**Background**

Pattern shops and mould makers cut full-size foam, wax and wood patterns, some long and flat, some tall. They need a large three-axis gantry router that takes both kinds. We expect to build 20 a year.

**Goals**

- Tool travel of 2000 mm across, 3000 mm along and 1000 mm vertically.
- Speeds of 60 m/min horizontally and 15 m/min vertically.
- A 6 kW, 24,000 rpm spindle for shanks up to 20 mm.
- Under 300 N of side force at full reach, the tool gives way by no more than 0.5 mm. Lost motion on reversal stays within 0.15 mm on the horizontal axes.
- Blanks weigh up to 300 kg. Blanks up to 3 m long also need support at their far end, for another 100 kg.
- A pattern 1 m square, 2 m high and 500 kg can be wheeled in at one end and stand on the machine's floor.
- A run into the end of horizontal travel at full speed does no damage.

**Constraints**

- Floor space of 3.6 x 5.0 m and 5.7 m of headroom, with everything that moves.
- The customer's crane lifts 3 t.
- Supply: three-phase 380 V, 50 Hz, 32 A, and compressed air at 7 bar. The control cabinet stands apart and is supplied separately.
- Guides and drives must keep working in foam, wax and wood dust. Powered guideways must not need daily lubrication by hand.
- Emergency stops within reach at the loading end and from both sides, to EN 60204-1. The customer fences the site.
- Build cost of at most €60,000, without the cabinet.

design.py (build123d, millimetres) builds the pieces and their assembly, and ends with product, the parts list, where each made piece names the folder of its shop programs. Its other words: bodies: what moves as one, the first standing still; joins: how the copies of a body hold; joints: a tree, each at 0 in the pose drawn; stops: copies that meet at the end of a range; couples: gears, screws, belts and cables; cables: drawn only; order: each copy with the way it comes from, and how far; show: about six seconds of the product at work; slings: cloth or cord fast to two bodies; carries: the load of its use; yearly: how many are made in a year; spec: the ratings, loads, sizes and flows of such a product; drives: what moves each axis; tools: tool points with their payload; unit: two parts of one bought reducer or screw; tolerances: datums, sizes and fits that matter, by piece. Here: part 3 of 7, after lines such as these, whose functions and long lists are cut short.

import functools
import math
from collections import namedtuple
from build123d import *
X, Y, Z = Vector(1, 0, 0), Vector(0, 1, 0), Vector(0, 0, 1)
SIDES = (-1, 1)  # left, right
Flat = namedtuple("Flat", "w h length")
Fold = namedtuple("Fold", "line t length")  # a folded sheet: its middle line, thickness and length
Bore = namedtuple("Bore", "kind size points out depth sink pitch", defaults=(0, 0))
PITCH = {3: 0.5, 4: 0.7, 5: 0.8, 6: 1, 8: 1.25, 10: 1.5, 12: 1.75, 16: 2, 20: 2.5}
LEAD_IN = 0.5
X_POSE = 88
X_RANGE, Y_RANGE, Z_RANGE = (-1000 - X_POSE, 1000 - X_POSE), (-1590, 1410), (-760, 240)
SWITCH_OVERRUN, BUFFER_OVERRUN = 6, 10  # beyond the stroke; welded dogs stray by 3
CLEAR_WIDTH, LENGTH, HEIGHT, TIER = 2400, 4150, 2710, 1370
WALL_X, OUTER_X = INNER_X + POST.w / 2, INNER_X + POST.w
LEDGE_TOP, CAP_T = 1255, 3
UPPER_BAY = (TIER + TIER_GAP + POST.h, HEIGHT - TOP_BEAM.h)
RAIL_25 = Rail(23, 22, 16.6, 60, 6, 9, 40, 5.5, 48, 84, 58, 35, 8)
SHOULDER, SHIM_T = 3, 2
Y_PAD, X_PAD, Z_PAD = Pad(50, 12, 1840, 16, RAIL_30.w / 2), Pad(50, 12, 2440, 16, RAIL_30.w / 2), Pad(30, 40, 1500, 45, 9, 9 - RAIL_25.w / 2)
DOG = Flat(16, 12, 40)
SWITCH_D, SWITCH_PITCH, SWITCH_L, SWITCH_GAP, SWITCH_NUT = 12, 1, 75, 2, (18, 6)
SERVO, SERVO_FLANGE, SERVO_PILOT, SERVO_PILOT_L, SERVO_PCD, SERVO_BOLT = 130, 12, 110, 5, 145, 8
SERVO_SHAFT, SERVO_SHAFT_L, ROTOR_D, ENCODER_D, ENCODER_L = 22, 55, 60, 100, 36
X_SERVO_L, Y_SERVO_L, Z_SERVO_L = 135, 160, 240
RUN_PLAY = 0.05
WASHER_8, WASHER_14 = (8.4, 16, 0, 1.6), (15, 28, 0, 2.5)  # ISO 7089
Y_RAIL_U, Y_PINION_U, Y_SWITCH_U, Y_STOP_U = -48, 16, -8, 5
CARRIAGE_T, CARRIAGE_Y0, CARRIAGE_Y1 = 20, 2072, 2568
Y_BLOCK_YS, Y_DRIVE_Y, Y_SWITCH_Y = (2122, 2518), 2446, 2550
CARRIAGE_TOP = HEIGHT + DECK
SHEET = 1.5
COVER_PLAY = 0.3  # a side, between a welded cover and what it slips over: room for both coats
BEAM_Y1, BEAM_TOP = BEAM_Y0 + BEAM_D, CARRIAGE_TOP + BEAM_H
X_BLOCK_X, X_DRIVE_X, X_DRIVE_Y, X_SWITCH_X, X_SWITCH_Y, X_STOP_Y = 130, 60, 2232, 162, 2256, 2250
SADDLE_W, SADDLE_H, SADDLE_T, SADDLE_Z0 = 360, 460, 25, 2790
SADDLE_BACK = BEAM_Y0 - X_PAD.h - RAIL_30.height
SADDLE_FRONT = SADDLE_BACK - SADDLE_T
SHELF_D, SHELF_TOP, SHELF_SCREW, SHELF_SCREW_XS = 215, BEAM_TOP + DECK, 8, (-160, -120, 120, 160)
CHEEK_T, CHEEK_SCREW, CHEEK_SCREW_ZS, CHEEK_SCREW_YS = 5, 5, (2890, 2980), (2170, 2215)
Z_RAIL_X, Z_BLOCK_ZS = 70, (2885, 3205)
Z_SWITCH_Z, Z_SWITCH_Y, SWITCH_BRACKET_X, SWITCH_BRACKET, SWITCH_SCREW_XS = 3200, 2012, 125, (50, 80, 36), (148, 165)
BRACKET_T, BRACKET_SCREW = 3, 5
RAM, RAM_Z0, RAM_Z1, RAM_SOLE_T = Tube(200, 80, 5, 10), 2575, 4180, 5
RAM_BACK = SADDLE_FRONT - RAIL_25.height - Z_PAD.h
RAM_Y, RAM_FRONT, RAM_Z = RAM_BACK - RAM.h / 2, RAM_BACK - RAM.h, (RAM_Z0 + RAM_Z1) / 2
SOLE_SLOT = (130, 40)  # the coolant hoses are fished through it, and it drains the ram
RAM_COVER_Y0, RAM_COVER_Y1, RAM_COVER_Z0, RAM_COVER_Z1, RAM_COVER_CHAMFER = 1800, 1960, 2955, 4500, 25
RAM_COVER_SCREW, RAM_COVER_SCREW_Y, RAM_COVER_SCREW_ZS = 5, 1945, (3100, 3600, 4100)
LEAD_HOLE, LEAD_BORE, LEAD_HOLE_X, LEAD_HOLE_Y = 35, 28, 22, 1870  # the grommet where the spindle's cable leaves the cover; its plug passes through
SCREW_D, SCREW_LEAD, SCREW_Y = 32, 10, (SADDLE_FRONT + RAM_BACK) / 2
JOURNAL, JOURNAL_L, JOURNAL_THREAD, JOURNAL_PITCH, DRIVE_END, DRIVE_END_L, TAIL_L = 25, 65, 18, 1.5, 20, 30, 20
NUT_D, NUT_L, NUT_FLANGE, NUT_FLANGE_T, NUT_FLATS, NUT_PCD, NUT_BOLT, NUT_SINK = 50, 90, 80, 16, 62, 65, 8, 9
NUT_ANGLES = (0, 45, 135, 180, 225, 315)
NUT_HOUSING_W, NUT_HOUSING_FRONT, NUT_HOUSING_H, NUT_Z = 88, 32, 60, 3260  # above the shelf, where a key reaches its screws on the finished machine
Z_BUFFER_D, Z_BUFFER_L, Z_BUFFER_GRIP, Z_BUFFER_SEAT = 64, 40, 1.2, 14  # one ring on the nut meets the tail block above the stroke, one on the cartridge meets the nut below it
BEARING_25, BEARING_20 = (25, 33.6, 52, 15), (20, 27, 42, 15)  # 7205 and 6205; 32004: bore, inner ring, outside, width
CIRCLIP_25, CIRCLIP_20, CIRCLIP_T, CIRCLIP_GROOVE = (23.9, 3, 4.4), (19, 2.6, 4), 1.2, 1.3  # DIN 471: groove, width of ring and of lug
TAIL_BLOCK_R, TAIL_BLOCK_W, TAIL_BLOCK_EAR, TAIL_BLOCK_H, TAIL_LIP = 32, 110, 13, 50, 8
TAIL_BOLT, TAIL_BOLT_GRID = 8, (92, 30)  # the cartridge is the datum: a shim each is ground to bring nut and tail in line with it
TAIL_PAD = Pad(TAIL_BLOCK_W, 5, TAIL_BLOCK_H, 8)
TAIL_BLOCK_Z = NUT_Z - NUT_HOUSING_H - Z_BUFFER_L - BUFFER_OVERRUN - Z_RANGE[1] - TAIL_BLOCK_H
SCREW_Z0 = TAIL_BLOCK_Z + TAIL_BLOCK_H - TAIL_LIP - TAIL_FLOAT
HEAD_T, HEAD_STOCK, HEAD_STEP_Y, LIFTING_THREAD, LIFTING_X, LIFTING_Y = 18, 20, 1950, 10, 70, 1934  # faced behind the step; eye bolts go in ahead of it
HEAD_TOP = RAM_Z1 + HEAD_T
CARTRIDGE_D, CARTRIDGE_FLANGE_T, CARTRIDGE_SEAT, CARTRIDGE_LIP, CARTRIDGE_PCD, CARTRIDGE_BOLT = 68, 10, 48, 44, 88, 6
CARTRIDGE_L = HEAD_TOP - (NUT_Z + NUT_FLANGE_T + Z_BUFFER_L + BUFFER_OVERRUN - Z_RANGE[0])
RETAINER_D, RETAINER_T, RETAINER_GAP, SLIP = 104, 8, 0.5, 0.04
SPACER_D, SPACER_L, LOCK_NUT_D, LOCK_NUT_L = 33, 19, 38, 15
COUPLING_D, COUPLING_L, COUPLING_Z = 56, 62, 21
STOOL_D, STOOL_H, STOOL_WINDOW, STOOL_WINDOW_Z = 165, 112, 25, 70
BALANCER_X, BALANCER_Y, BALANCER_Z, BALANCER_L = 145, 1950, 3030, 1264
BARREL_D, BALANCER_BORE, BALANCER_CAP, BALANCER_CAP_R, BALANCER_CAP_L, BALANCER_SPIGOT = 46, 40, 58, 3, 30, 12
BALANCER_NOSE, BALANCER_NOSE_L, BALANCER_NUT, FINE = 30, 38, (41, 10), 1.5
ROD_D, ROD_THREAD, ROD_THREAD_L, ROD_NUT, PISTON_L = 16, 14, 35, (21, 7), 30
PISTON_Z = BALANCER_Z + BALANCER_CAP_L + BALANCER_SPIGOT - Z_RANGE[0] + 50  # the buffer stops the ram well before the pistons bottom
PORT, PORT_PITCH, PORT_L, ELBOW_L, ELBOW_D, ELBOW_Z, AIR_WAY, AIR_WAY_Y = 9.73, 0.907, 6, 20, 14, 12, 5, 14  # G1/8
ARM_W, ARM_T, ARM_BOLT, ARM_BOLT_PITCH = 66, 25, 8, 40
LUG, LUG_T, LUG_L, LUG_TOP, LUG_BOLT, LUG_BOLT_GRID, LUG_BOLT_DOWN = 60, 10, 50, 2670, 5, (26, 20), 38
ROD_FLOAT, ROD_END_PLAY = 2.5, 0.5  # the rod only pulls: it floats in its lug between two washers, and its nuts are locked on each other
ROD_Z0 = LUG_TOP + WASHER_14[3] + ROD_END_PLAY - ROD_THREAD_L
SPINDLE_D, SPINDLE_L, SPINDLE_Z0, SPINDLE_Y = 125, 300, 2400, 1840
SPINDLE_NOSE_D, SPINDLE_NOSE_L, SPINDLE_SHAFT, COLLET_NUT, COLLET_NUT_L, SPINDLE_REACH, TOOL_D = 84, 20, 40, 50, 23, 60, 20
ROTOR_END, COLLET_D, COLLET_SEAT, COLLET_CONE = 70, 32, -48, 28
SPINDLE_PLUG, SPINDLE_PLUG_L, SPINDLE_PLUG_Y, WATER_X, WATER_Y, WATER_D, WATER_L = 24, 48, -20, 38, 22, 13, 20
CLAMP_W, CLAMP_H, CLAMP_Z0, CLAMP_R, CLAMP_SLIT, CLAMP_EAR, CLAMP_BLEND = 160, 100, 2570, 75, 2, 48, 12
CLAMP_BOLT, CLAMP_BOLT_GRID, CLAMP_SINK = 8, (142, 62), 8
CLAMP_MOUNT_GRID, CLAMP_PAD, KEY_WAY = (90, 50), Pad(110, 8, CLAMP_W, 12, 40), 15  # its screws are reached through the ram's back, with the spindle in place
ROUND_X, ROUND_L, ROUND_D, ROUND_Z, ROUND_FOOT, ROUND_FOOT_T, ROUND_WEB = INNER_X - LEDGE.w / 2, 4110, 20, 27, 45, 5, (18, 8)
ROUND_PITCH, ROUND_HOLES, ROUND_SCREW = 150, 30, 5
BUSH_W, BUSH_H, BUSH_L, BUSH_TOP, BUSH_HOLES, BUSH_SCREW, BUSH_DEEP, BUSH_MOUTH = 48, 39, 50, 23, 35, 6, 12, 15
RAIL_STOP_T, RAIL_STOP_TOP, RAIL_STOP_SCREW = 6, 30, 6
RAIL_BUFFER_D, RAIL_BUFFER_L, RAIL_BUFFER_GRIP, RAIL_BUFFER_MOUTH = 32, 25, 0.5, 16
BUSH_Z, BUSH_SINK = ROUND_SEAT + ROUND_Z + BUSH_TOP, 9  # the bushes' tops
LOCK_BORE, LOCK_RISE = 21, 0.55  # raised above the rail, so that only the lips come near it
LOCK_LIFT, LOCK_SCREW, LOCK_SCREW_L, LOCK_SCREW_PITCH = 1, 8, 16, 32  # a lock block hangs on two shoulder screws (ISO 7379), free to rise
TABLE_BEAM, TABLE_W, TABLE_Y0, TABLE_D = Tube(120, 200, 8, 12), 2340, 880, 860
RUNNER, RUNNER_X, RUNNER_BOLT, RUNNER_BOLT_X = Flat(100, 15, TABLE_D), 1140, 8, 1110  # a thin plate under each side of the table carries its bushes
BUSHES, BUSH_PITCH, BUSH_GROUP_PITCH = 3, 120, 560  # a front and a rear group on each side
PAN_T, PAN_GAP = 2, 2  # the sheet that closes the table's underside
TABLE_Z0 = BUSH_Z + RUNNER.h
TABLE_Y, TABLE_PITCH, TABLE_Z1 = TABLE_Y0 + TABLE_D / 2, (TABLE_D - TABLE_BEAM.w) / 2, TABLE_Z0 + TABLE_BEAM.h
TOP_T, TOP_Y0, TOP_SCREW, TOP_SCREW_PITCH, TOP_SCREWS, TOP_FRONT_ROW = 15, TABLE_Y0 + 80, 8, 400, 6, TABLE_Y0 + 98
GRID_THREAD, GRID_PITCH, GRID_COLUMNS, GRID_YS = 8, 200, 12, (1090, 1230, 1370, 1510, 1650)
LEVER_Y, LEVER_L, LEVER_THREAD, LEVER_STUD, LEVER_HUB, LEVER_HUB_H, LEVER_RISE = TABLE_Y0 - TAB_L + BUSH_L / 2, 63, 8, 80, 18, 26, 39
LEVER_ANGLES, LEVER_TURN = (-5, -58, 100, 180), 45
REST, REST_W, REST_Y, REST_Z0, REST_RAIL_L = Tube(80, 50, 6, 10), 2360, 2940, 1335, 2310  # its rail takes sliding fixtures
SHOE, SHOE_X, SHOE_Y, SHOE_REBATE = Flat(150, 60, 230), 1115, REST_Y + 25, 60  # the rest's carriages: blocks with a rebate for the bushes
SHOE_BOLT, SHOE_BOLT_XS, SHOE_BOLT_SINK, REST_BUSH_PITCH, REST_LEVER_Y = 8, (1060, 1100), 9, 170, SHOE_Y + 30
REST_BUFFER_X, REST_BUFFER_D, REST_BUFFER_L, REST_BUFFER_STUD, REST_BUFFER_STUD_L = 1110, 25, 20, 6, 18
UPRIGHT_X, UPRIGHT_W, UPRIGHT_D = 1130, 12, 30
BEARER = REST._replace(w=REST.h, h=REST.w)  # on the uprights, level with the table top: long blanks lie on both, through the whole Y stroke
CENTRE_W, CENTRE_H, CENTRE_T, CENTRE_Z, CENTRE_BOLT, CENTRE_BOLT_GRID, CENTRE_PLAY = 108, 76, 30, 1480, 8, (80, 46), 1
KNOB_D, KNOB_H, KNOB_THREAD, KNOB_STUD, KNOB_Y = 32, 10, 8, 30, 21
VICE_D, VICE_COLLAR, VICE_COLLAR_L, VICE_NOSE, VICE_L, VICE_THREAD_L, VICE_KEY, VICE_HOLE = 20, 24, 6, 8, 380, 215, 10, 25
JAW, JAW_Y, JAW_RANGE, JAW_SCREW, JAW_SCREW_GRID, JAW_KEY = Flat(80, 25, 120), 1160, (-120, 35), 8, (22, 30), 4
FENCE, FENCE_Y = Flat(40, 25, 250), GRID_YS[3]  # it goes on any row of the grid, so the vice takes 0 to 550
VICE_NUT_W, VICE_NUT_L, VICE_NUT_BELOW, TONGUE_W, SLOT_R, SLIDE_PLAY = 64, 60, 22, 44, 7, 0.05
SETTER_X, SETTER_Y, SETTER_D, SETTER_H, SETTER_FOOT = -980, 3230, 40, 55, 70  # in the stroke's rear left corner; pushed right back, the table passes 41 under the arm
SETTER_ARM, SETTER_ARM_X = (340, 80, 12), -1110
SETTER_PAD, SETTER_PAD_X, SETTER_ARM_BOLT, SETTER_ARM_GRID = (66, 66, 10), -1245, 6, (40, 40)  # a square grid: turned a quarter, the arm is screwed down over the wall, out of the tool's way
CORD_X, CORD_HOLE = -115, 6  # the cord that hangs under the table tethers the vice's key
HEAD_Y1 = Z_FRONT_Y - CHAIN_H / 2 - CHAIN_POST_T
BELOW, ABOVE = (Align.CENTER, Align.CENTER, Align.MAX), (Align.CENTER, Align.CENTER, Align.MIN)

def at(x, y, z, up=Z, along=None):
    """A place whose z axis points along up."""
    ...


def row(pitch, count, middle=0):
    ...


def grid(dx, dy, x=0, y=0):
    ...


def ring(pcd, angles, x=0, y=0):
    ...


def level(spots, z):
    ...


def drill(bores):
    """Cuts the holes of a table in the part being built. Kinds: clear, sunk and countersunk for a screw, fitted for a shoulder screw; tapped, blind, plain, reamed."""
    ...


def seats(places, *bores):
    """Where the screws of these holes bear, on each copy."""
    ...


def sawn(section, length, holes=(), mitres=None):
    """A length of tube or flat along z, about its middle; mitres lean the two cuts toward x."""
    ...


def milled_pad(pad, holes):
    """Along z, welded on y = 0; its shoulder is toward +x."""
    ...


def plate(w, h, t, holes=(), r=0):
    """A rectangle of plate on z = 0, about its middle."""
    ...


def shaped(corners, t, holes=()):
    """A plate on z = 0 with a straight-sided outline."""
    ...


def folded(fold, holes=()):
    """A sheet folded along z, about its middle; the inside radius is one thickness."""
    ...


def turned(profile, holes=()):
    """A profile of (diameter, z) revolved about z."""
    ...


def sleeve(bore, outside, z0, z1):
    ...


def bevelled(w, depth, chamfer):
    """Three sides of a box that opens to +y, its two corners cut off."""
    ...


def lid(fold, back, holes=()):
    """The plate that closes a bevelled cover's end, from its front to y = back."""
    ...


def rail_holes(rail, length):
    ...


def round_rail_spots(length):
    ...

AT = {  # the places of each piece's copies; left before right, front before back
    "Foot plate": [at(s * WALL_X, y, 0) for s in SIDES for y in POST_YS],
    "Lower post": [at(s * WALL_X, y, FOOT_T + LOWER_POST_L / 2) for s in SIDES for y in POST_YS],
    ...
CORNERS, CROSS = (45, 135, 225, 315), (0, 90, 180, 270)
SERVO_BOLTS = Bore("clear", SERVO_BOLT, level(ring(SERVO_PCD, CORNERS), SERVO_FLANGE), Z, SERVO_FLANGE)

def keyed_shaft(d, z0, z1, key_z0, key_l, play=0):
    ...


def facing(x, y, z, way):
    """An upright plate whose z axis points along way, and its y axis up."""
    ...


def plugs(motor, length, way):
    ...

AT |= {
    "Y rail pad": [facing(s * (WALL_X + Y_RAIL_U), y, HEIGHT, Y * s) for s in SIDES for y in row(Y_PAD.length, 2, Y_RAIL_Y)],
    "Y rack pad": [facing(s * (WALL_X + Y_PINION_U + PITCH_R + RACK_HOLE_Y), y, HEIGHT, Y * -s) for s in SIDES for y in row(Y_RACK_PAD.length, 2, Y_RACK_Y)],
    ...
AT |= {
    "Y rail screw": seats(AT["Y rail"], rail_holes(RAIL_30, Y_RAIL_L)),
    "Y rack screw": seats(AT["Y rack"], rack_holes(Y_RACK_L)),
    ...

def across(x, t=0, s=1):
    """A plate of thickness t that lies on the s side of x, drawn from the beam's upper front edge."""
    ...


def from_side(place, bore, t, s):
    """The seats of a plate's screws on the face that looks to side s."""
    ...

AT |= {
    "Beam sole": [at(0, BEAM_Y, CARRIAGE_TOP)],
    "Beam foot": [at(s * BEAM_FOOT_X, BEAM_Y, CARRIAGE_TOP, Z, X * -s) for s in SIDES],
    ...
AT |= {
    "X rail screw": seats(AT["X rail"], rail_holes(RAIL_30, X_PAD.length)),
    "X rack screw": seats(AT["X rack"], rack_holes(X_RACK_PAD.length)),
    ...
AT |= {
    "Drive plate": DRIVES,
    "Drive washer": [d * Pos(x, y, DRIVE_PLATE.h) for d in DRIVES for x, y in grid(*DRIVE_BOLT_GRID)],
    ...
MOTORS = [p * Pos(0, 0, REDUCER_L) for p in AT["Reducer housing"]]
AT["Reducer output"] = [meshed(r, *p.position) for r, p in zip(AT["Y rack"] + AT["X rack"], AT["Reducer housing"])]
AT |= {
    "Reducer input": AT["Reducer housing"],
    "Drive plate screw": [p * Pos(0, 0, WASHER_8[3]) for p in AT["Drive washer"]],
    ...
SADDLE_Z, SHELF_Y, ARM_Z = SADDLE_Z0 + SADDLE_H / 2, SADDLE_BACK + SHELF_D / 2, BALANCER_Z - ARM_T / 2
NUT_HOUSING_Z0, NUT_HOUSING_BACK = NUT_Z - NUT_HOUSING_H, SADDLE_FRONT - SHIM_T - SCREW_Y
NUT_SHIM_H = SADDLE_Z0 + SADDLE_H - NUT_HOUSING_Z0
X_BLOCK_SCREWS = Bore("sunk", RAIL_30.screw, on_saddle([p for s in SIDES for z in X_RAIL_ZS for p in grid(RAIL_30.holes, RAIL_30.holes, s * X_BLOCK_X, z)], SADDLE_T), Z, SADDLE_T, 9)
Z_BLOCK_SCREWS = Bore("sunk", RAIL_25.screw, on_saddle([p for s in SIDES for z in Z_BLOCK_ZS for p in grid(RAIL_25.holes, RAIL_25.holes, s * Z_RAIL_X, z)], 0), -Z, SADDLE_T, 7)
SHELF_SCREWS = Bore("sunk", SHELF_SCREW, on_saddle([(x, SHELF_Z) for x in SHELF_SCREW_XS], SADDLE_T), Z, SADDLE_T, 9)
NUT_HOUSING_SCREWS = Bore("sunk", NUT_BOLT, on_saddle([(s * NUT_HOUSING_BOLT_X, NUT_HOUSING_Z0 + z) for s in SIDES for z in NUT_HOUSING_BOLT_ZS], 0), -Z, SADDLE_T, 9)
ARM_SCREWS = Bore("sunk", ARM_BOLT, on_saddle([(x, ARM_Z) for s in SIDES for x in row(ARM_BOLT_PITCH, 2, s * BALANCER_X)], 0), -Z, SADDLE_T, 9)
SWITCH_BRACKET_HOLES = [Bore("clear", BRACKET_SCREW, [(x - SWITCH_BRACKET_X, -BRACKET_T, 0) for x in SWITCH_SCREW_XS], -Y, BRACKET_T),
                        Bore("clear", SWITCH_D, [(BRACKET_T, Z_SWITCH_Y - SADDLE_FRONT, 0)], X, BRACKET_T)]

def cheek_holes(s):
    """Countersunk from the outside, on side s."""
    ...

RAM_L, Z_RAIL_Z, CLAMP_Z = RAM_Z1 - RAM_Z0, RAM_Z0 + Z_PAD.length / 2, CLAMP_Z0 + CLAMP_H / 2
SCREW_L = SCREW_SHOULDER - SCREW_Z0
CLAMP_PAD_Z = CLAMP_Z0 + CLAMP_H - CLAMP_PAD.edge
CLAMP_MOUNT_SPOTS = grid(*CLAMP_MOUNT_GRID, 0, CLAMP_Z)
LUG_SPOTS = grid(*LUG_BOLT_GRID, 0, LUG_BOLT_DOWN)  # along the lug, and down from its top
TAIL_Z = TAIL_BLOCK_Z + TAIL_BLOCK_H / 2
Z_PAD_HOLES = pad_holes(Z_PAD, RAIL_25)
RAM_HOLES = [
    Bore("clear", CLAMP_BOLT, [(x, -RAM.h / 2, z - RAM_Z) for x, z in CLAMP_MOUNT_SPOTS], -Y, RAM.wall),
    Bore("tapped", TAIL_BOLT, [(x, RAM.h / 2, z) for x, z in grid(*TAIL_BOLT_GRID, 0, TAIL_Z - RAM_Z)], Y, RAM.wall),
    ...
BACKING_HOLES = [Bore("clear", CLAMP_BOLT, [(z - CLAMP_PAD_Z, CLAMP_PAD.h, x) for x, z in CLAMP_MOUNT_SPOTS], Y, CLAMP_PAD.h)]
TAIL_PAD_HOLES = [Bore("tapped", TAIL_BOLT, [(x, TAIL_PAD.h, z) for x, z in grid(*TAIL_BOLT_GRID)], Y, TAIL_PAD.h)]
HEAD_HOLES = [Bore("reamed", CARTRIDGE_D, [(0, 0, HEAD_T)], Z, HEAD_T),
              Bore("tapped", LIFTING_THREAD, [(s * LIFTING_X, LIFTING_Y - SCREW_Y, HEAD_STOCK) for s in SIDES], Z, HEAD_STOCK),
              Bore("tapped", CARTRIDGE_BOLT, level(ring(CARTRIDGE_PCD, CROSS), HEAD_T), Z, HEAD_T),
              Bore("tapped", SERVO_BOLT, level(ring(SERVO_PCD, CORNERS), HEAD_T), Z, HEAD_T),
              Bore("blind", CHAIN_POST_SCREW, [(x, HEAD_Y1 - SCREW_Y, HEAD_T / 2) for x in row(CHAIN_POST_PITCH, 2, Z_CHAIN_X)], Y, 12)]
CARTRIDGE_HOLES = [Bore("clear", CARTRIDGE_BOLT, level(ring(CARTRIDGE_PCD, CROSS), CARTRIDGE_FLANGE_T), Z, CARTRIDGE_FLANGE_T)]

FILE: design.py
RETAINER_Z = CARTRIDGE_FLANGE_T + RETAINER_GAP  # its screws draw it onto the bearings, not onto the flange
RETAINER_HOLES = [Bore("clear", CARTRIDGE_BOLT, level(ring(CARTRIDGE_PCD, CROSS), RETAINER_Z + RETAINER_T), Z, RETAINER_T)]
STOOL_HOLES = [Bore("clear", SERVO_BOLT, level(ring(SERVO_PCD, CORNERS), z), way, STOOL_H / 2 + 1) for z, way in ((STOOL_H, Z), (0, -Z))] + [
    Bore("plain", STOOL_WINDOW, [(0, STOOL_D / 2, STOOL_WINDOW_Z)], Y, 32)]  # for the key of the coupling
BEARINGS_TOP = 2 * BEARING_25[3] - CARTRIDGE_SEAT
# Turned profiles as (diameter, z), from the head plate's top
CARTRIDGE_END = -CARTRIDGE_L - Z_BUFFER_SEAT
CARTRIDGE_SPIGOT = [(NUT_D - 2, CARTRIDGE_END), (NUT_D, CARTRIDGE_END + 1), (NUT_D, -CARTRIDGE_L), (CARTRIDGE_D - 2, -CARTRIDGE_L), (CARTRIDGE_D - SLIP, 1 - CARTRIDGE_L), (CARTRIDGE_D - SLIP, 0)]
CARTRIDGE_FLANGE = [(SERVO_PILOT - SLIP, 0), (SERVO_PILOT - SLIP, CARTRIDGE_FLANGE_T - 1), (SERVO_PILOT - SLIP - 2, CARTRIDGE_FLANGE_T)]
CARTRIDGE_INSIDE = [(BEARING_25[2] + 2, CARTRIDGE_FLANGE_T), (BEARING_25[2], CARTRIDGE_FLANGE_T - 1), (BEARING_25[2], -CARTRIDGE_SEAT), (CARTRIDGE_LIP, -CARTRIDGE_SEAT), (CARTRIDGE_LIP, CARTRIDGE_END)]
RETAINER_OUTSIDE = [(BEARING_25[2] - 0.2 - 2 * LEAD_IN, BEARINGS_TOP), (BEARING_25[2] - 0.2, BEARINGS_TOP + LEAD_IN), (BEARING_25[2] - 0.2, RETAINER_Z), (RETAINER_D, RETAINER_Z),
                    (RETAINER_D, RETAINER_Z + RETAINER_T - 1), (RETAINER_D - 2, RETAINER_Z + RETAINER_T)]
STOOL_OUTSIDE = [(STOOL_D - 2, 0), (STOOL_D, 1), (STOOL_D, STOOL_H - 1), (STOOL_D - 2, STOOL_H)]
STOOL_INSIDE = [(SERVO_PILOT + 2, STOOL_H), (SERVO_PILOT, STOOL_H - 1), (SERVO_PILOT, 1), (SERVO_PILOT + 2, 0)]
SPACER = sleeve(JOURNAL + 0.1, SPACER_D, BEARINGS_TOP, BEARINGS_TOP + SPACER_L)
TAIL_FOOT = RAM_BACK + TAIL_PAD.h + SHIM_T - SCREW_Y
TAIL_BOLTS = Bore("clear", TAIL_BOLT, [(x, TAIL_FOOT + TAIL_BLOCK_EAR, z) for x, z in grid(*TAIL_BOLT_GRID, 0, TAIL_BLOCK_H / 2)], Y, TAIL_BLOCK_EAR)
TAIL_HOLES = [Bore("reamed", BEARING_25[2], [(0, 0, 0)], -Z, TAIL_BLOCK_H - TAIL_LIP), Bore("plain", CARTRIDGE_LIP, [(0, 0, 0)], -Z, TAIL_BLOCK_H), TAIL_BOLTS]
NUT_BOLTS = Bore("sunk", NUT_BOLT, level(ring(NUT_PCD, NUT_ANGLES), NUT_FLANGE_T), Z, NUT_FLANGE_T, NUT_SINK)
LUG_BOLTS = Bore("clear", LUG_BOLT, [(LUG_T, y, z) for z, y in LUG_SPOTS], X, LUG_T)
LUG_HOLES = [LUG_BOLTS, Bore("plain", ROD_THREAD + 2 * ROD_FLOAT, [(BALANCER_X - RAM.w / 2, 0, 0)], -Y, LUG_T)]
RAM_COVER_Z = (RAM_COVER_Z0 + RAM_COVER_Z1) / 2
RAM_COVER = Fold(bevelled(RAM.w + 2 * COVER_PLAY + SHEET, RAM_COVER_Y1 - RAM_COVER_Y0 - SHEET / 2, RAM_COVER_CHAMFER), SHEET, RAM_COVER_Z1 - RAM_COVER_Z0)
RAM_COVER_HOLES = [Bore("clear", RAM_COVER_SCREW, [(s * (RAM.w / 2 + COVER_PLAY + SHEET), RAM_COVER_SCREW_Y - RAM_COVER_Y1, z - RAM_COVER_Z) for z in RAM_COVER_SCREW_ZS], X * s, SHEET) for s in SIDES]
LEAD_WAY = Bore("plain", LEAD_HOLE, [(LEAD_HOLE_X, LEAD_HOLE_Y - RAM_COVER_Y1, 0)], -Z, SHEET)
COLLET_TAIL = COLLET_D - 2 * COLLET_CONE * math.tan(math.radians(8))

COLLET_NOSE = [(COLLET_D - 7, -SPINDLE_REACH), (COLLET_D, 6 - SPINDLE_REACH), (COLLET_D, COLLET_SEAT - 3)]
CLAMP_BACK = RAM_FRONT - CLAMP_PAD.h - SPINDLE_Y
CLAMP_SPOTS = grid(*CLAMP_BOLT_GRID, 0, CLAMP_H / 2)
CLAMP_MOUNTS = Bore("blind", CLAMP_BOLT, [(x, CLAMP_BACK, z - CLAMP_Z0) for x, z in CLAMP_MOUNT_SPOTS], Y, 14)
CLAMP_BASE_HOLES = [CLAMP_MOUNTS, Bore("blind", CLAMP_BOLT, [(x, CLAMP_SLIT / 2, z) for x, z in CLAMP_SPOTS], -Y, 21)]
CLAMP_CAP_HOLES = [Bore("sunk", CLAMP_BOLT, [(x, -CLAMP_EAR, z) for x, z in CLAMP_SPOTS], -Y, CLAMP_EAR - CLAMP_SLIT / 2, CLAMP_SINK)]


def make_ram_tube():
    return sawn(RAM, RAM_L, RAM_HOLES)


def make_ram_sole():
    with BuildPart() as sole:
        with BuildSketch():
            RectangleRounded(RAM.w, RAM.h, RAM.r)
            SlotOverall(*SOLE_SLOT, mode=Mode.SUBTRACT)
        extrude(amount=RAM_SOLE_T)
    return sole.part


def make_clamp_backing():
    """Milled with the rail pads, so that the spindle stands true to them."""
    return milled_pad(CLAMP_PAD, BACKING_HOLES)


def make_tail_pad():
    return milled_pad(TAIL_PAD, TAIL_PAD_HOLES)


def make_z_rail_pad():
    return milled_pad(Z_PAD, Z_PAD_HOLES)


def make_head_plate():
    with BuildPart() as head:
        with BuildSketch():
            with Locations((0, (HEAD_Y1 + RAM_FRONT) / 2 - SCREW_Y)):
                RectangleRounded(RAM.w, HEAD_Y1 - RAM_FRONT, RAM.r)
        extrude(amount=HEAD_STOCK)
        with Locations((0, HEAD_STEP_Y - SCREW_Y, HEAD_T)):
            Box(RAM.w, HEAD_Y1 - HEAD_STEP_Y, HEAD_STOCK, align=(Align.CENTER, Align.MIN, Align.MIN), mode=Mode.SUBTRACT)
        drill(HEAD_HOLES)
    return head.part


def make_bearing_cartridge():
    return turned(CARTRIDGE_SPIGOT + CARTRIDGE_FLANGE + CARTRIDGE_INSIDE, CARTRIDGE_HOLES)


def make_bearing_retainer():
    return turned(RETAINER_OUTSIDE + [(CARTRIDGE_LIP, RETAINER_Z + RETAINER_T), (CARTRIDGE_LIP, BEARINGS_TOP)], RETAINER_HOLES)


def make_bearing_spacer():
    return turned(SPACER)


def make_motor_stool():
    return turned(STOOL_OUTSIDE + STOOL_INSIDE, STOOL_HOLES)


def make_tail_block():
    with BuildPart() as block:
        with BuildSketch() as outline:
            Circle(TAIL_BLOCK_R)
            with Locations((0, TAIL_FOOT)):
                Rectangle(2 * TAIL_BLOCK_R, -TAIL_FOOT, align=(Align.CENTER, Align.MIN))
                Rectangle(TAIL_BLOCK_W, TAIL_BLOCK_EAR, align=(Align.CENTER, Align.MIN))
            fillet(outline.vertices().filter_by(lambda v: abs(abs(v.X) - TAIL_BLOCK_R) < 0.01 and v.Y < -1), 6.5)
        extrude(amount=TAIL_BLOCK_H)
        drill(TAIL_HOLES)
    return block.part


def make_tail_shim():
    return plate(TAIL_BLOCK_W, TAIL_BLOCK_H, SHIM_T, [Bore("clear", TAIL_BOLT, level(grid(*TAIL_BOLT_GRID), SHIM_T), Z, SHIM_T)])


def make_ball_screw():
    """The ball track is drawn plain; the thread starts on z = 0."""
    top, clip = SCREW_L + JOURNAL_L, -BEARING_25[3]
    return turned([(0, -TAIL_L), (JOURNAL - 1, -TAIL_L), (JOURNAL, LEAD_IN - TAIL_L), (JOURNAL, clip - CIRCLIP_GROOVE), (CIRCLIP_25[0], clip - CIRCLIP_GROOVE), (CIRCLIP_25[0], clip), (JOURNAL, clip),
                   (JOURNAL, 0), (SCREW_D - 2, 0), (SCREW_D, 1), (SCREW_D, SCREW_L - 1), (SCREW_D - 2, SCREW_L), (JOURNAL, SCREW_L), (JOURNAL, top), (DRIVE_END, top),
                   (DRIVE_END, top + DRIVE_END_L - LEAD_IN), (DRIVE_END - 1, top + DRIVE_END_L), (0, top + DRIVE_END_L)])


def make_ball_nut():
    """The flange's seat is z = 0."""
    end, bore = NUT_FLANGE_T - NUT_L, SCREW_D + 2 * RUN_PLAY
    with BuildPart() as nut:
        add(turned([(bore, end), (NUT_D - 2, end), (NUT_D, end + 1), (NUT_D, 0), (NUT_FLANGE, 0), (NUT_FLANGE, NUT_FLANGE_T), (bore, NUT_FLANGE_T)], [NUT_BOLTS]))
        Box(NUT_FLANGE, NUT_FLATS, 2 * NUT_L, mode=Mode.INTERSECT)
    return nut.part


def make_z_buffer():
    return turned(sleeve(NUT_D - Z_BUFFER_GRIP, Z_BUFFER_D, -Z_BUFFER_L, 0))


def make_lock_nut():
    with BuildPart() as nut:
        add(turned(sleeve(JOURNAL, LOCK_NUT_D, 0, LOCK_NUT_L)))
        with PolarLocations(LOCK_NUT_D / 2, 4):
            Box(4, 5, LOCK_NUT_L, align=ABOVE, mode=Mode.SUBTRACT)
    return nut.part


def make_coupling():
    """Two clamp hubs with a disc pack between them."""
    hub, motor_end = 25, STOOL_H - SERVO_SHAFT_L - COUPLING_Z
    with BuildPart() as coupling:
        add(turned([(DRIVE_END, 0), (COUPLING_D, 0), (COUPLING_D, hub), (COUPLING_D - 14, hub), (COUPLING_D - 14, COUPLING_L - hub), (COUPLING_D, COUPLING_L - hub), (COUPLING_D, COUPLING_L), (DRIVE_END, COUPLING_L)]))
        add(keyed_shaft(SERVO_SHAFT, motor_end, COUPLING_L, motor_end, COUPLING_L, 0.3), mode=Mode.SUBTRACT)
        with Locations((-COUPLING_D / 2, 0, 0), (-COUPLING_D / 2, 0, COUPLING_L - hub)):
            Box(COUPLING_D, 2, hub, align=ABOVE, mode=Mode.SUBTRACT)
    return coupling.part


def make_balancer_lug():
    with BuildPart() as lug:
        with BuildSketch():
            Polygon((0, 0), (LUG, 0), (LUG, LUG_T), (LUG_T, LUG_T), (LUG_T, LUG), (0, LUG), align=None)
        extrude(amount=LUG_L / 2, both=True)
        drill(LUG_HOLES)
    return lug.part


def make_balancer_head():
    """The cylinder's square lower cap, its shoulder on z = 0, its port toward +y."""
    top = BALANCER_CAP_L + BALANCER_SPIGOT
    with BuildPart() as head:
        add(plate(BALANCER_CAP, BALANCER_CAP, BALANCER_CAP_L, r=BALANCER_CAP_R))
        Cylinder(BALANCER_NOSE / 2, BALANCER_NOSE_L, align=BELOW)
        Cylinder(BALANCER_BORE / 2, top, align=ABOVE)
        drill([Bore("fitted", ROD_D, [(0, 0, top)], Z, top + BALANCER_NOSE_L),
               Bore("plain", PORT, [(0, BALANCER_CAP / 2, BALANCER_CAP_L / 2)], Y, (BALANCER_CAP - ROD_D) / 2 - 3),
               Bore("plain", AIR_WAY, [(0, AIR_WAY_Y, top)], Z, BALANCER_CAP_L / 2 + BALANCER_SPIGOT)])
    return head.part


def make_balancer_barrel():
    return turned(sleeve(BALANCER_BORE, BARREL_D, BALANCER_CAP_L, BALANCER_L - BALANCER_CAP_L))


def make_balancer_cap():
    """The square upper cap breathes through a vent."""
    with BuildPart() as cap:
        with Locations((0, 0, BALANCER_L - BALANCER_CAP_L)):
            add(plate(BALANCER_CAP, BALANCER_CAP, BALANCER_CAP_L, r=BALANCER_CAP_R))
            Cylinder(BALANCER_BORE / 2, BALANCER_SPIGOT, align=BELOW)
        drill([Bore("plain", 3, [(0, 0, BALANCER_L)], Z, BALANCER_CAP_L + BALANCER_SPIGOT)])
    return cap.part


def make_balancer_rod():
    piston, d = PISTON_Z - ROD_Z0, BALANCER_BORE - 2 * RUN_PLAY
    return turned([(0, 0), (ROD_THREAD, 0), (ROD_THREAD, ROD_THREAD_L), (ROD_D, ROD_THREAD_L), (ROD_D, piston), (d, piston), (d, piston + PISTON_L), (0, piston + PISTON_L)])


def make_air_elbow():
    """Its thread points to -z, the hose leaves along +x."""
    with BuildPart() as elbow:
        add(turned([(0, -PORT_L), (PORT, -PORT_L), (PORT, 0), (ELBOW_D, 0), (ELBOW_D, ELBOW_L), (0, ELBOW_L)]))
        with Locations(at(0, 0, ELBOW_Z, X)):
            Cylinder(ELBOW_D / 2 - 1, ELBOW_L, align=ABOVE)
        drill([Bore("plain", AIR_WAY + 0.5, [(0, 0, -PORT_L)], -Z, PORT_L + ELBOW_Z + 3), Bore("plain", AIR_WAY, [(ELBOW_L, 0, ELBOW_Z)], X, ELBOW_L)])
    return elbow.part


def make_ram_cover():
    return folded(RAM_COVER, RAM_COVER_HOLES)


def make_ram_cover_top():
    return lid(RAM_COVER, RAM_FRONT - RAM_COVER_Y1)


def make_ram_cover_bottom():
    return lid(RAM_COVER, RAM_FRONT - RAM_COVER_Y1 - 1, [LEAD_WAY])


def make_clamp_base():
    with BuildPart() as base:
        with BuildSketch():
            with Locations((0, CLAMP_SLIT / 2)):
                Rectangle(CLAMP_W, CLAMP_BACK - CLAMP_SLIT / 2, align=(Align.CENTER, Align.MIN))
            Circle(SPINDLE_D / 2, mode=Mode.SUBTRACT)
        extrude(amount=CLAMP_H)
        drill(CLAMP_BASE_HOLES)
    return base.part


def clamp_cap_outline():
    with BuildSketch() as outline:
        Circle(CLAMP_R)
        Rectangle(CLAMP_W, 2 * CLAMP_EAR)
        split(bisect_by=Plane.XZ.offset(CLAMP_SLIT / 2))
        fillet(outline.vertices().filter_by(lambda v: abs(v.Y + CLAMP_EAR) < 0.01 and abs(v.X) < CLAMP_R), CLAMP_BLEND)
        Circle(SPINDLE_D / 2, mode=Mode.SUBTRACT)
    return outline.sketch


def make_clamp_cap():
    with BuildPart() as cap:
        extrude(clamp_cap_outline(), amount=CLAMP_H, dir=Z)
        drill(CLAMP_CAP_HOLES)
    return cap.part


def make_spindle_housing():
    """With its power plug and two coolant fittings on top; the stator's bore is drawn plain."""
    neck, bore = SPINDLE_SHAFT + 2 * RUN_PLAY, ROTOR_D + 1
    with BuildPart() as housing:
        add(turned([(neck, -SPINDLE_NOSE_L), (SPINDLE_NOSE_D - 14, -SPINDLE_NOSE_L), (SPINDLE_NOSE_D, -12), (SPINDLE_NOSE_D, 0), (SPINDLE_D - 8, 0), (SPINDLE_D, 4), (SPINDLE_D, SPINDLE_L - 2),
                    (SPINDLE_D - 4, SPINDLE_L), (0, SPINDLE_L), (0, SPINDLE_L - 20), (neck, SPINDLE_L - 20), (neck, SPINDLE_L - ROTOR_END), (bore, SPINDLE_L - ROTOR_END), (bore, ROTOR_END), (neck, ROTOR_END)]))
        with Locations((0, SPINDLE_PLUG_Y, SPINDLE_L)):
            Cylinder(SPINDLE_PLUG / 2, SPINDLE_PLUG_L * 0.6, align=ABOVE)
            Cylinder(SPINDLE_PLUG / 2 - 4, SPINDLE_PLUG_L, align=ABOVE)
        with Locations(*[(s * WATER_X, WATER_Y, SPINDLE_L) for s in SIDES]):
            Cylinder(WATER_D / 2, WATER_L, align=ABOVE)
    return housing.part


def make_spindle_shaft():
    """Rotor and shaft; its nose has the 8 degree seat and M40 x 1.5 thread of ER32 (DIN 6499)."""
    return turned([(0, 0), (COLLET_TAIL, 0), (COLLET_TAIL, COLLET_SEAT + COLLET_CONE), (COLLET_D, COLLET_SEAT), (SPINDLE_SHAFT - 2, COLLET_SEAT), (SPINDLE_SHAFT, COLLET_SEAT + 1),
                   (SPINDLE_SHAFT, ROTOR_END + RUN_PLAY), (ROTOR_D, ROTOR_END + RUN_PLAY), (ROTOR_D, SPINDLE_L - ROTOR_END - RUN_PLAY), (SPINDLE_SHAFT, SPINDLE_L - ROTOR_END - RUN_PLAY),
                   (SPINDLE_SHAFT, SPINDLE_L - 22), (0, SPINDLE_L - 22)])


def make_collet():
    """ER32 for a 20 shank, slit from its nose."""
    with BuildPart() as collet:
        add(turned([(TOOL_D, -SPINDLE_REACH), *COLLET_NOSE, (COLLET_D, COLLET_SEAT), (COLLET_TAIL, COLLET_SEAT + COLLET_CONE), (TOOL_D, COLLET_SEAT + COLLET_CONE)]))
        with Locations((0, 0, -SPINDLE_REACH)), PolarLocations(0, 3):
            Box(SPINDLE_SHAFT, 0.6, COLLET_CONE + 5, align=ABOVE, mode=Mode.SUBTRACT)
    return collet.part


def make_collet_nut():
    tip, back = -SPINDLE_REACH, COLLET_NUT_L - SPINDLE_REACH
    with BuildPart() as nut:
        add(turned([*COLLET_NOSE, (SPINDLE_SHAFT, COLLET_NOSE[-1][1]), (SPINDLE_SHAFT, back), (COLLET_NUT, back), (COLLET_NUT, tip + 6), (COLLET_NUT - 12, tip)]))
        with Locations((0, 0, tip)), PolarLocations(COLLET_NUT / 2, 6):
            Box(6, 5, 8, align=ABOVE, mode=Mode.SUBTRACT)
    return nut.part


def on_x(x, y, z, up=Z, along=None):
    """A place measured across from the saddle's middle."""
    return at(X_POSE + x, y, z, up, along)


HEAD = on_x(0, SCREW_Y, HEAD_TOP)
Z_PAD_X = Z_RAIL_X - Z_PAD.hole
Z_DOG_X = Z_PAD_X + Z_PAD.w / 2 + DOG.h
ROD_NUT_Z = LUG_TOP - LUG_T - WASHER_14[3]
BALANCERS = [on_x(s * BALANCER_X, BALANCER_Y, BALANCER_Z) for s in SIDES]
AT |= {
    "Saddle plate": [facing(X_POSE, SADDLE_BACK, SADDLE_Z, -Y)],
    "Saddle shelf": [on_x(0, SHELF_Y, SHELF_TOP - CARRIAGE_T)],
    "Left cheek": [across(X_POSE - SADDLE_W / 2, CHEEK_T, -1)],
    "Right cheek": [across(X_POSE + SADDLE_W / 2, CHEEK_T, 1)],
    "Balancer arm": [b * Pos(0, 0, -ARM_T) for b in BALANCERS],
    "Balancer head": BALANCERS, "Balancer barrel": BALANCERS, "Balancer cap": BALANCERS,
    "Balancer nut": [b * at(0, 0, -ARM_T, -Z) for b in BALANCERS],
    "Balancer rod": [on_x(s * BALANCER_X, BALANCER_Y, ROD_Z0) for s in SIDES],
    "Upper rod washer": [on_x(s * BALANCER_X, BALANCER_Y, LUG_TOP) for s in SIDES],
    "Lower rod washer": [on_x(s * BALANCER_X, BALANCER_Y, ROD_NUT_Z) for s in SIDES],
    "Upper rod nut": [on_x(s * BALANCER_X, BALANCER_Y, ROD_NUT_Z, -Z) for s in SIDES],
    "Lower rod nut": [on_x(s * BALANCER_X, BALANCER_Y, ROD_NUT_Z - ROD_NUT[1], -Z) for s in SIDES],
    "Air elbow": [b * at(0, BALANCER_CAP / 2, BALANCER_CAP_L / 2, Y, Z) for b in BALANCERS],
    "Balancer lug": [on_x(s * RAM.w / 2, BALANCER_Y, LUG_TOP, Y * s, X * s) for s in SIDES],
    "Nut housing": [on_x(0, SCREW_Y, NUT_HOUSING_Z0)],
    "Nut shim": [facing(X_POSE, SADDLE_FRONT, NUT_HOUSING_Z0 + NUT_SHIM_H / 2, -Y)],
    "Z buffer": [on_x(0, SCREW_Y, z) for z in (NUT_HOUSING_Z0, HEAD_TOP - CARTRIDGE_L)],
    "Ball nut": [on_x(0, SCREW_Y, NUT_Z)],
    "Switch bracket": [on_x(SWITCH_BRACKET_X, SADDLE_FRONT, Z_SWITCH_Z)],
    "Limit switch": [at(s * (WALL_X + Y_SWITCH_U), Y_SWITCH_Y, HEIGHT + DOG.h + SWITCH_GAP) for s in SIDES] + [
        on_x(X_SWITCH_X, X_SWITCH_Y, BEAM_TOP + DOG.h + SWITCH_GAP), on_x(Z_DOG_X + SWITCH_GAP, Z_SWITCH_Y, Z_SWITCH_Z, X)],
    "Switch nut": [at(s * (WALL_X + Y_SWITCH_U), Y_SWITCH_Y, CARRIAGE_TOP, Z, Y) for s in SIDES] + [
        on_x(X_SWITCH_X, X_SWITCH_Y, SHELF_TOP), on_x(SWITCH_BRACKET_X + BRACKET_T, Z_SWITCH_Y, Z_SWITCH_Z, X), on_x(SWITCH_BRACKET_X, Z_SWITCH_Y, Z_SWITCH_Z, -X)],
    "Ram tube": [on_x(0, RAM_Y, RAM_Z)],
    "Ram sole": [on_x(0, RAM_Y, RAM_Z0 - RAM_SOLE_T)],
    "Clamp backing": [on_x(0, RAM_FRONT, CLAMP_PAD_Z, X, Z)],
    "Tail pad": [on_x(0, RAM_BACK, TAIL_Z)],
    "Z rail pad": [on_x(s * Z_PAD_X, RAM_BACK, Z_RAIL_Z, Z * s, X * s) for s in SIDES],
    "Z rail": [on_x(s * Z_RAIL_X, RAM_BACK + Z_PAD.h, Z_RAIL_Z) for s in SIDES],
    "Z block": [on_x(s * Z_RAIL_X, RAM_BACK + Z_PAD.h, z) for s in SIDES for z in Z_BLOCK_ZS],
    "Z dog": [on_x(Z_DOG_X - DOG.h / 2, Z_SWITCH_Y, Z_SWITCH_Z - end - k * (SWITCH_OVERRUN + DOG.length / 2), Z, Y) for end, k in zip(Z_RANGE, SIDES)],
    "Head plate": [HEAD * Pos(0, 0, -HEAD_T)],
    "Bearing cartridge": [HEAD], "Bearing retainer": [HEAD], "Bearing spacer": [HEAD], "Motor stool": [HEAD],
    "Thrust inner ring": [HEAD * Pos(0, 0, k * BEARING_25[3] - CARTRIDGE_SEAT) for k in range(2)],
    "Thrust outer ring": [HEAD * Pos(0, 0, k * BEARING_25[3] - CARTRIDGE_SEAT) for k in range(2)],
    "Lock nut": [HEAD * Pos(0, 0, BEARINGS_TOP + SPACER_L)],
    "Coupling": [HEAD * Pos(0, 0, COUPLING_Z)],
    "Z servo": [HEAD * Pos(0, 0, STOOL_H)], "Z rotor": [HEAD * Pos(0, 0, STOOL_H)],
    "Ball screw": [on_x(0, SCREW_Y, SCREW_Z0)],
    "Tail block": [on_x(0, SCREW_Y, TAIL_BLOCK_Z)],
    "Tail shim": [facing(X_POSE, RAM_BACK + TAIL_PAD.h, TAIL_Z, Y)],
    "Tail inner ring": [on_x(0, SCREW_Y, SCREW_Z0 - BEARING_25[3])], "Tail outer ring": [on_x(0, SCREW_Y, SCREW_Z0 - BEARING_25[3])],
    "Tail circlip": [on_x(0, SCREW_Y, SCREW_Z0 - BEARING_25[3] - CIRCLIP_T)],
    "Ram cover": [on_x(0, RAM_COVER_Y1, RAM_COVER_Z)],
    "Ram cover top": [on_x(0, RAM_COVER_Y1, RAM_COVER_Z1 - SHEET)],
    "Ram cover bottom": [on_x(0, RAM_COVER_Y1, RAM_COVER_Z0)],
    "Clamp base": [on_x(0, SPINDLE_Y, CLAMP_Z0)], "Clamp cap": [on_x(0, SPINDLE_Y, CLAMP_Z0)],
    **{name: [on_x(0, SPINDLE_Y, SPINDLE_Z0)] for name in ("Spindle housing", "Spindle shaft", "Collet", "Collet nut")},
}
CHEEKS = list(zip(SIDES, AT["Left cheek"] + AT["Right cheek"]))
PLUGS = [p for motor, length, way in zip(MOTORS + AT["Z servo"], (Y_SERVO_L, Y_SERVO_L, X_SERVO_L, Z_SERVO_L), (Y, Y, -X, Y)) for p in plugs(motor, length, way)]
AT |= {
    "X block screw": seats(AT["Saddle plate"], X_BLOCK_SCREWS),
    "Z block screw": seats(AT["Saddle plate"], Z_BLOCK_SCREWS),
    "Shelf screw": seats(AT["Saddle plate"], SHELF_SCREWS),
    "Saddle screw": seats(AT["Saddle plate"], NUT_HOUSING_SCREWS, ARM_SCREWS),
    "Cheek screw": [p for s, c in CHEEKS for p in seats([c], cheek_holes(s)[0])],
    "Cheek frame screw": [p for s, c in CHEEKS for p in from_side(c, cheek_holes(s)[1], CHEEK_T, -s)],
    "Bracket screw": seats(AT["Switch bracket"], SWITCH_BRACKET_HOLES[0]),
    "Ball nut screw": seats(AT["Ball nut"], NUT_BOLTS),
    "Z rail screw": seats(AT["Z rail"], rail_holes(RAIL_25, Z_PAD.length)),
    "Retainer screw": seats([HEAD], *RETAINER_HOLES),
    "Z servo screw": seats(AT["Z servo"], SERVO_BOLTS),
    "Tail block screw": seats(AT["Tail block"], TAIL_BOLTS),
    "Lug screw": seats(AT["Balancer lug"], LUG_BOLTS),
    "Ram cover screw": seats(AT["Ram cover"], *RAM_COVER_HOLES),
    "Clamp base screw": [p * at(0, 0, -RAM.wall, -Z) for p in seats(AT["Ram tube"], RAM_HOLES[0])],
    "Clamp screw": seats(AT["Clamp cap"], *CLAMP_CAP_HOLES),
    "Ram grommet": seats(AT["Ram tube"], *RAM_HOLES[2:4]),
    "Cover grommet": seats(AT["Ram cover bottom"], LEAD_WAY),
    "Servo plug": PLUGS[::2], "Encoder plug": PLUGS[1::2],
}


# ======== Table with its vice, and the cross rest: both are pushed by hand along the ledges
TABLE_BEAM_L, TABLE_SIDE_L = TABLE_W - 2 * CAP_T, TABLE_PITCH - TABLE_BEAM.w
TABLE_BEAM_YS, TABLE_Z = row(TABLE_PITCH, 3, TABLE_Y), TABLE_Z0 + TABLE_BEAM.h / 2
TOP_D, TOP_Y = TABLE_Y0 + TABLE_D - TOP_Y0, (TABLE_Y0 + TABLE_D + TOP_Y0) / 2
SLOT_W, SLOT_L, SLOT_Y = TONGUE_W + 2 * SLIDE_PLAY, JAW_RANGE[1] - JAW_RANGE[0] + VICE_NUT_L, JAW_Y + sum(JAW_RANGE) / 2
REST_L, SHOE_T = REST_W - 2 * CAP_T, REST_Z0 - BUSH_Z  # the carriage's thickness over its bushes
BEARER_Y, BEARER_Z = REST_Y - (REST.w + UPRIGHT_D) / 2, TABLE_Z1 + TOP_T - BEARER.h / 2
UPRIGHT = Flat(UPRIGHT_W, UPRIGHT_D, BEARER_Z - BEARER.h / 2 - REST_Z0)

RUNNER_BUSHES, SHOE_BUSHES = [y for group in row(BUSH_GROUP_PITCH, 2) for y in row(BUSH_PITCH, BUSHES, group)], row(REST_BUSH_PITCH, 2)


def table_beam_holes(top_row):
    return [Bore("tapped", TOP_SCREW, [(top_row, TABLE_BEAM.h / 2, z) for z in row(TOP_SCREW_PITCH, TOP_SCREWS)], Y, TABLE_BEAM.wall),
            Bore("tapped", RUNNER_BOLT, [(0, -TABLE_BEAM.h / 2, s * RUNNER_BOLT_X) for s in SIDES], -Y, TABLE_BEAM.wall)]


def slide_holes(rail, t, bushes, lock):
    """In a plate on z = 0, t thick over the rail: for the bushes' screws, the lock's lever and its shoulder screws. The screws' play lets each bush line up on the rail."""
    return [Bore("sunk", BUSH_SCREW, [p for y in bushes for p in level(grid(BUSH_HOLES, BUSH_HOLES, rail, y), t)], Z, t, BUSH_SINK),
            Bore("clear", LEVER_THREAD, [(rail, lock, t)], Z, t),
            Bore("fitted", LOCK_SCREW, [(x, lock, t) for x in row(LOCK_SCREW_PITCH, 2, rail)], Z, t, t + LOCK_LIFT - LOCK_SCREW_L)]


def runner_holes(s):
    """For the runner on side s; the last are for its screws into the table."""
    return [*slide_holes(s * (ROUND_X - RUNNER_X), RUNNER.h, RUNNER_BUSHES, LEVER_Y - TABLE_Y),
            Bore("countersunk", RUNNER_BOLT, [(s * (RUNNER_BOLT_X - RUNNER_X), y, 0) for y in row(TABLE_PITCH, 3)], -Z, RUNNER.h)]


def shoe_holes(s):
    """For the rest's carriage on side s; the last are for its screws into the bar, and for its buffer."""
    return [*slide_holes(s * (ROUND_X - SHOE_X), SHOE_T, SHOE_BUSHES, REST_LEVER_Y - SHOE_Y),
            Bore("sunk", SHOE_BOLT, [(s * (x - SHOE_X), REST_Y - SHOE_Y, SHOE_T - SHOE.h) for x in SHOE_BOLT_XS], -Z, SHOE.h, SHOE_BOLT_SINK),
            Bore("blind", REST_BUFFER_STUD, [(s * (REST_BUFFER_X - SHOE_X), -SHOE.length / 2, RUNNER.h / 2)], -Y, REST_BUFFER_STUD_L + 1)]


TABLE_BEAM_HOLES = table_beam_holes(0) + [Bore("plain", CORD_HOLE, [(0, -TABLE_BEAM.h / 2, CORD_X)], -Y, TABLE_BEAM.wall)]
FRONT_BEAM_HOLES = table_beam_holes(TOP_FRONT_ROW - TABLE_BEAM_YS[0]) + [
    Bore("tapped", CENTRE_BOLT, [(-TABLE_BEAM.w / 2, y, z) for z, y in grid(*CENTRE_BOLT_GRID, 0, CENTRE_Z - TABLE_Z)], -X, TABLE_BEAM.wall),
    *[Bore("plain", VICE_HOLE, [(k * TABLE_BEAM.w / 2, CENTRE_Z - TABLE_Z, 0)], X * k, TABLE_BEAM.wall) for k in SIDES]]
PAN_HOLES = [Bore("plain", CORD_HOLE, [(CORD_X, 0, PAN_T)], Z, PAN_T)]
LOCKS = [(s, y) for y in (LEVER_Y, REST_LEVER_Y) for s in SIDES]  # ahead of the table, and behind the rest's bar
SETTER_SCREWS = Bore("clear", BRACKET_SCREW, [(0, s * (SETTER_FOOT + SETTER_D) / 4, 8) for s in SIDES], Z, 8)
SETTER_ARM_SCREWS = Bore("clear", SETTER_ARM_BOLT, level(grid(*SETTER_ARM_GRID, SETTER_PAD_X - SETTER_ARM_X), SETTER_ARM[2]), Z, SETTER_ARM[2])
SETTER_PAD_HOLES = [Bore("tapped", SETTER_ARM_BOLT, level(grid(*SETTER_ARM_GRID), SETTER_PAD[2]), Z, SETTER_PAD[2])]
SETTER_ARM_HOLES = [SETTER_ARM_SCREWS, Bore("tapped", BRACKET_SCREW, [(SETTER_X - SETTER_ARM_X, y, SETTER_ARM[2]) for _, y, _ in SETTER_SCREWS.points], Z, SETTER_ARM[2])]
SETTER_Z = UPPER_BAY[0] + SETTER_PAD[2] + SETTER_ARM[2]
TOP_SCREWS_AT = Bore("sunk", TOP_SCREW, [(x, y - TOP_Y, TOP_T) for y in (TOP_FRONT_ROW, *TABLE_BEAM_YS[1:]) for x in row(TOP_SCREW_PITCH, TOP_SCREWS)], Z, TOP_T, 9)
TOP_HOLES = [TOP_SCREWS_AT, Bore("tapped", GRID_THREAD, [(x, y - TOP_Y, TOP_T) for y in GRID_YS for x in row(GRID_PITCH, GRID_COLUMNS)], Z, TOP_T)]
REST_HOLES = [Bore("tapped", ROUND_SCREW, [(x, REST.h / 2, z) for x, z in round_rail_spots(REST_RAIL_L)], Y, REST.wall),
              Bore("tapped", SHOE_BOLT, [(0, -REST.h / 2, s * x) for s in SIDES for x in SHOE_BOLT_XS], -Y, REST.wall)]
BEARER_HOLES = [Bore("tapped", GRID_THREAD, [(0, BEARER.h / 2, z) for z in row(GRID_PITCH, GRID_COLUMNS)], Y, BEARER.wall)]  # one more row of the table's grid, for clamps
BUSH_THREADS = Bore("tapped", BUSH_SCREW, [(x, ROUND_Z + BUSH_TOP, z) for x, z in grid(BUSH_HOLES, BUSH_HOLES)], Y, BUSH_DEEP)
LOCK_TOP = ROUND_Z + BUSH_TOP - LOCK_LIFT
LOCK_BLOCK_HOLES = [Bore("blind", BUSH_SCREW, [(x, LOCK_TOP, 0) for x in row(LOCK_SCREW_PITCH, 2)], Y, 13), Bore("tapped", LEVER_THREAD, [(0, LOCK_TOP, 0)], Y, BUSH_TOP - 10)]
RAIL_STOP_HOLES = [Bore("clear", RAIL_STOP_SCREW, [(0, ROUND_Z, RAIL_STOP_T)], Z, RAIL_STOP_T)]
ROUND_ENDS = [Bore("tapped", RAIL_STOP_SCREW, [(0, ROUND_Z, k * ROUND_L / 2)], Z * k, 12) for k in SIDES]
CENTRE_SEAT, CENTRE_RELIEF = BEARING_20[3] + 0.5, 34  # the bearing lies just below the block's back
CENTRE_BOLTS = Bore("clear", CENTRE_BOLT, level(grid(*CENTRE_BOLT_GRID), CENTRE_T), Z, CENTRE_T)
CENTRE_HOLES = [Bore("reamed", BEARING_20[2], [(0, 0, 0)], -Z, CENTRE_SEAT), Bore("plain", CENTRE_RELIEF, [(0, 0, 0)], -Z, CENTRE_SEAT + 1),
                Bore("plain", VICE_D + CENTRE_PLAY, [(0, 0, 0)], -Z, CENTRE_T), CENTRE_BOLTS,
                Bore("tapped", KNOB_THREAD, [(0, -CENTRE_H / 2, KNOB_Y)], -Y, CENTRE_H / 2 - 8)]
VICE_Z0, VICE_CLIP_Z = -CENTRE_T - VICE_NOSE, -CENTRE_T - 0.2  # along the screw, from the table's front
VICE_Z1, VICE_SHOULDER = VICE_Z0 + VICE_L, BEARING_20[3] - CENTRE_SEAT
VICE_SOCKET = Bore("plain", VICE_KEY + 0.2, [(0, 0, VICE_Z0)], -Z, 16)
VICE_NUT_TOP, VICE_NUT_SHOULDER = TABLE_Z1 + TOP_T + SLIDE_PLAY + JAW_KEY - CENTRE_Z, TABLE_Z1 - SLIDE_PLAY - CENTRE_Z
VICE_NUT_HOLES = [Bore("blind", JAW_SCREW, level(grid(*JAW_SCREW_GRID), VICE_NUT_TOP), Z, 18), Bore("tapped", VICE_D, [(0, -VICE_NUT_L / 2, 0)], -Y, VICE_NUT_L)]
JAW_HOLES = [Bore("countersunk", JAW_SCREW, [(x, JAW.h / 2, z) for z, x in grid(*JAW_SCREW_GRID)], Y, JAW.h)]
JAW_GROOVE = VICE_NUT_L + 2 * SLIDE_PLAY
FENCE_HOLES = [Bore("countersunk", GRID_THREAD, [(0, FENCE.h / 2, z) for z in row(GRID_PITCH, 2)], Y, FENCE.h)]
LOCK_GAP = PITCH[LEVER_THREAD] * LEVER_TURN / 360  # the locks are drawn open


def round_rail_holes(length):
    return Bore("clear", ROUND_SCREW, [(x, ROUND_FOOT_T, z) for x, z in round_rail_spots(length)], Y, ROUND_FOOT_T)


def round_rail(length, ends=()):
    """A hardened shaft on its aluminium support, along z on y = 0."""
    foot, low, high = ROUND_FOOT / 2, ROUND_WEB[0] / 2, ROUND_WEB[1] / 2
    half = [(foot, 0), (foot, ROUND_FOOT_T), (low, ROUND_FOOT_T), (high, ROUND_Z - ROUND_D / 2 + 1)]
    with BuildPart() as rail:
        with BuildSketch():
            Polygon(*half, *[(-x, y) for x, y in half[::-1]], align=None)
            with Locations((0, ROUND_Z)):
                Circle(ROUND_D / 2)
        extrude(amount=length / 2, both=True)
        drill([round_rail_holes(length), *ends])
    return rail.part


def open_block(bore, rise, holes, lower=0):
    with BuildPart() as bush:
        with BuildSketch():
            with Locations((0, ROUND_Z + BUSH_TOP - lower)):
                Rectangle(BUSH_W, BUSH_H - lower, align=(Align.CENTER, Align.MAX))
            with Locations((0, ROUND_Z + rise)):
                Circle(bore / 2, mode=Mode.SUBTRACT)
                Rectangle(BUSH_MOUTH, BUSH_H, align=(Align.CENTER, Align.MAX), mode=Mode.SUBTRACT)
        extrude(amount=BUSH_L / 2, both=True)
        drill(holes)
    return bush.part


def make_open_bush():
    return open_block(ROUND_D + 2 * RUN_PLAY, 0, [BUSH_THREADS])


def make_lock_block():
    """The lever is threaded in the block and draws its lips up under the rail; the runner and its ball bushes take none of that force."""
    return open_block(LOCK_BORE, LOCK_RISE, LOCK_BLOCK_HOLES, LOCK_LIFT)


def make_rest_buffer():
    return turned([(0, -REST_BUFFER_STUD_L), (REST_BUFFER_STUD, -REST_BUFFER_STUD_L), (REST_BUFFER_STUD, 0), (REST_BUFFER_D, 0), (REST_BUFFER_D, REST_BUFFER_L - 2),
                   (REST_BUFFER_D - 4, REST_BUFFER_L), (0, REST_BUFFER_L)])


def make_rail_buffer():
    with BuildPart() as buffer:
        with BuildSketch():
            Circle(RAIL_BUFFER_D / 2)
            Circle((ROUND_D - RAIL_BUFFER_GRIP) / 2, mode=Mode.SUBTRACT)
            Rectangle(RAIL_BUFFER_MOUTH, RAIL_BUFFER_D, align=(Align.CENTER, Align.MAX), mode=Mode.SUBTRACT)
        extrude(amount=RAIL_BUFFER_L)
    return buffer.part


def make_rail_stop():
    half = [(ROUND_FOOT / 2, 0), (ROUND_FOOT / 2, ROUND_FOOT_T), (RAIL_STOP_TOP / 2, ROUND_Z - 12), (RAIL_STOP_TOP / 2, ROUND_Z + 7), (RAIL_STOP_TOP / 2 - 8, ROUND_Z + 15)]
    return shaped(half + [(-x, y) for x, y in half[::-1]], RAIL_STOP_T, RAIL_STOP_HOLES)


def make_table_front_beam():
    return sawn(TABLE_BEAM, TABLE_BEAM_L, FRONT_BEAM_HOLES)


def make_table_beam():
    return sawn(TABLE_BEAM, TABLE_BEAM_L, TABLE_BEAM_HOLES)


def make_table_side():
    return sawn(TABLE_BEAM, TABLE_SIDE_L)


def make_table_cap():
    return plate(TABLE_BEAM.w, TABLE_BEAM.h, CAP_T, r=TABLE_BEAM.r)
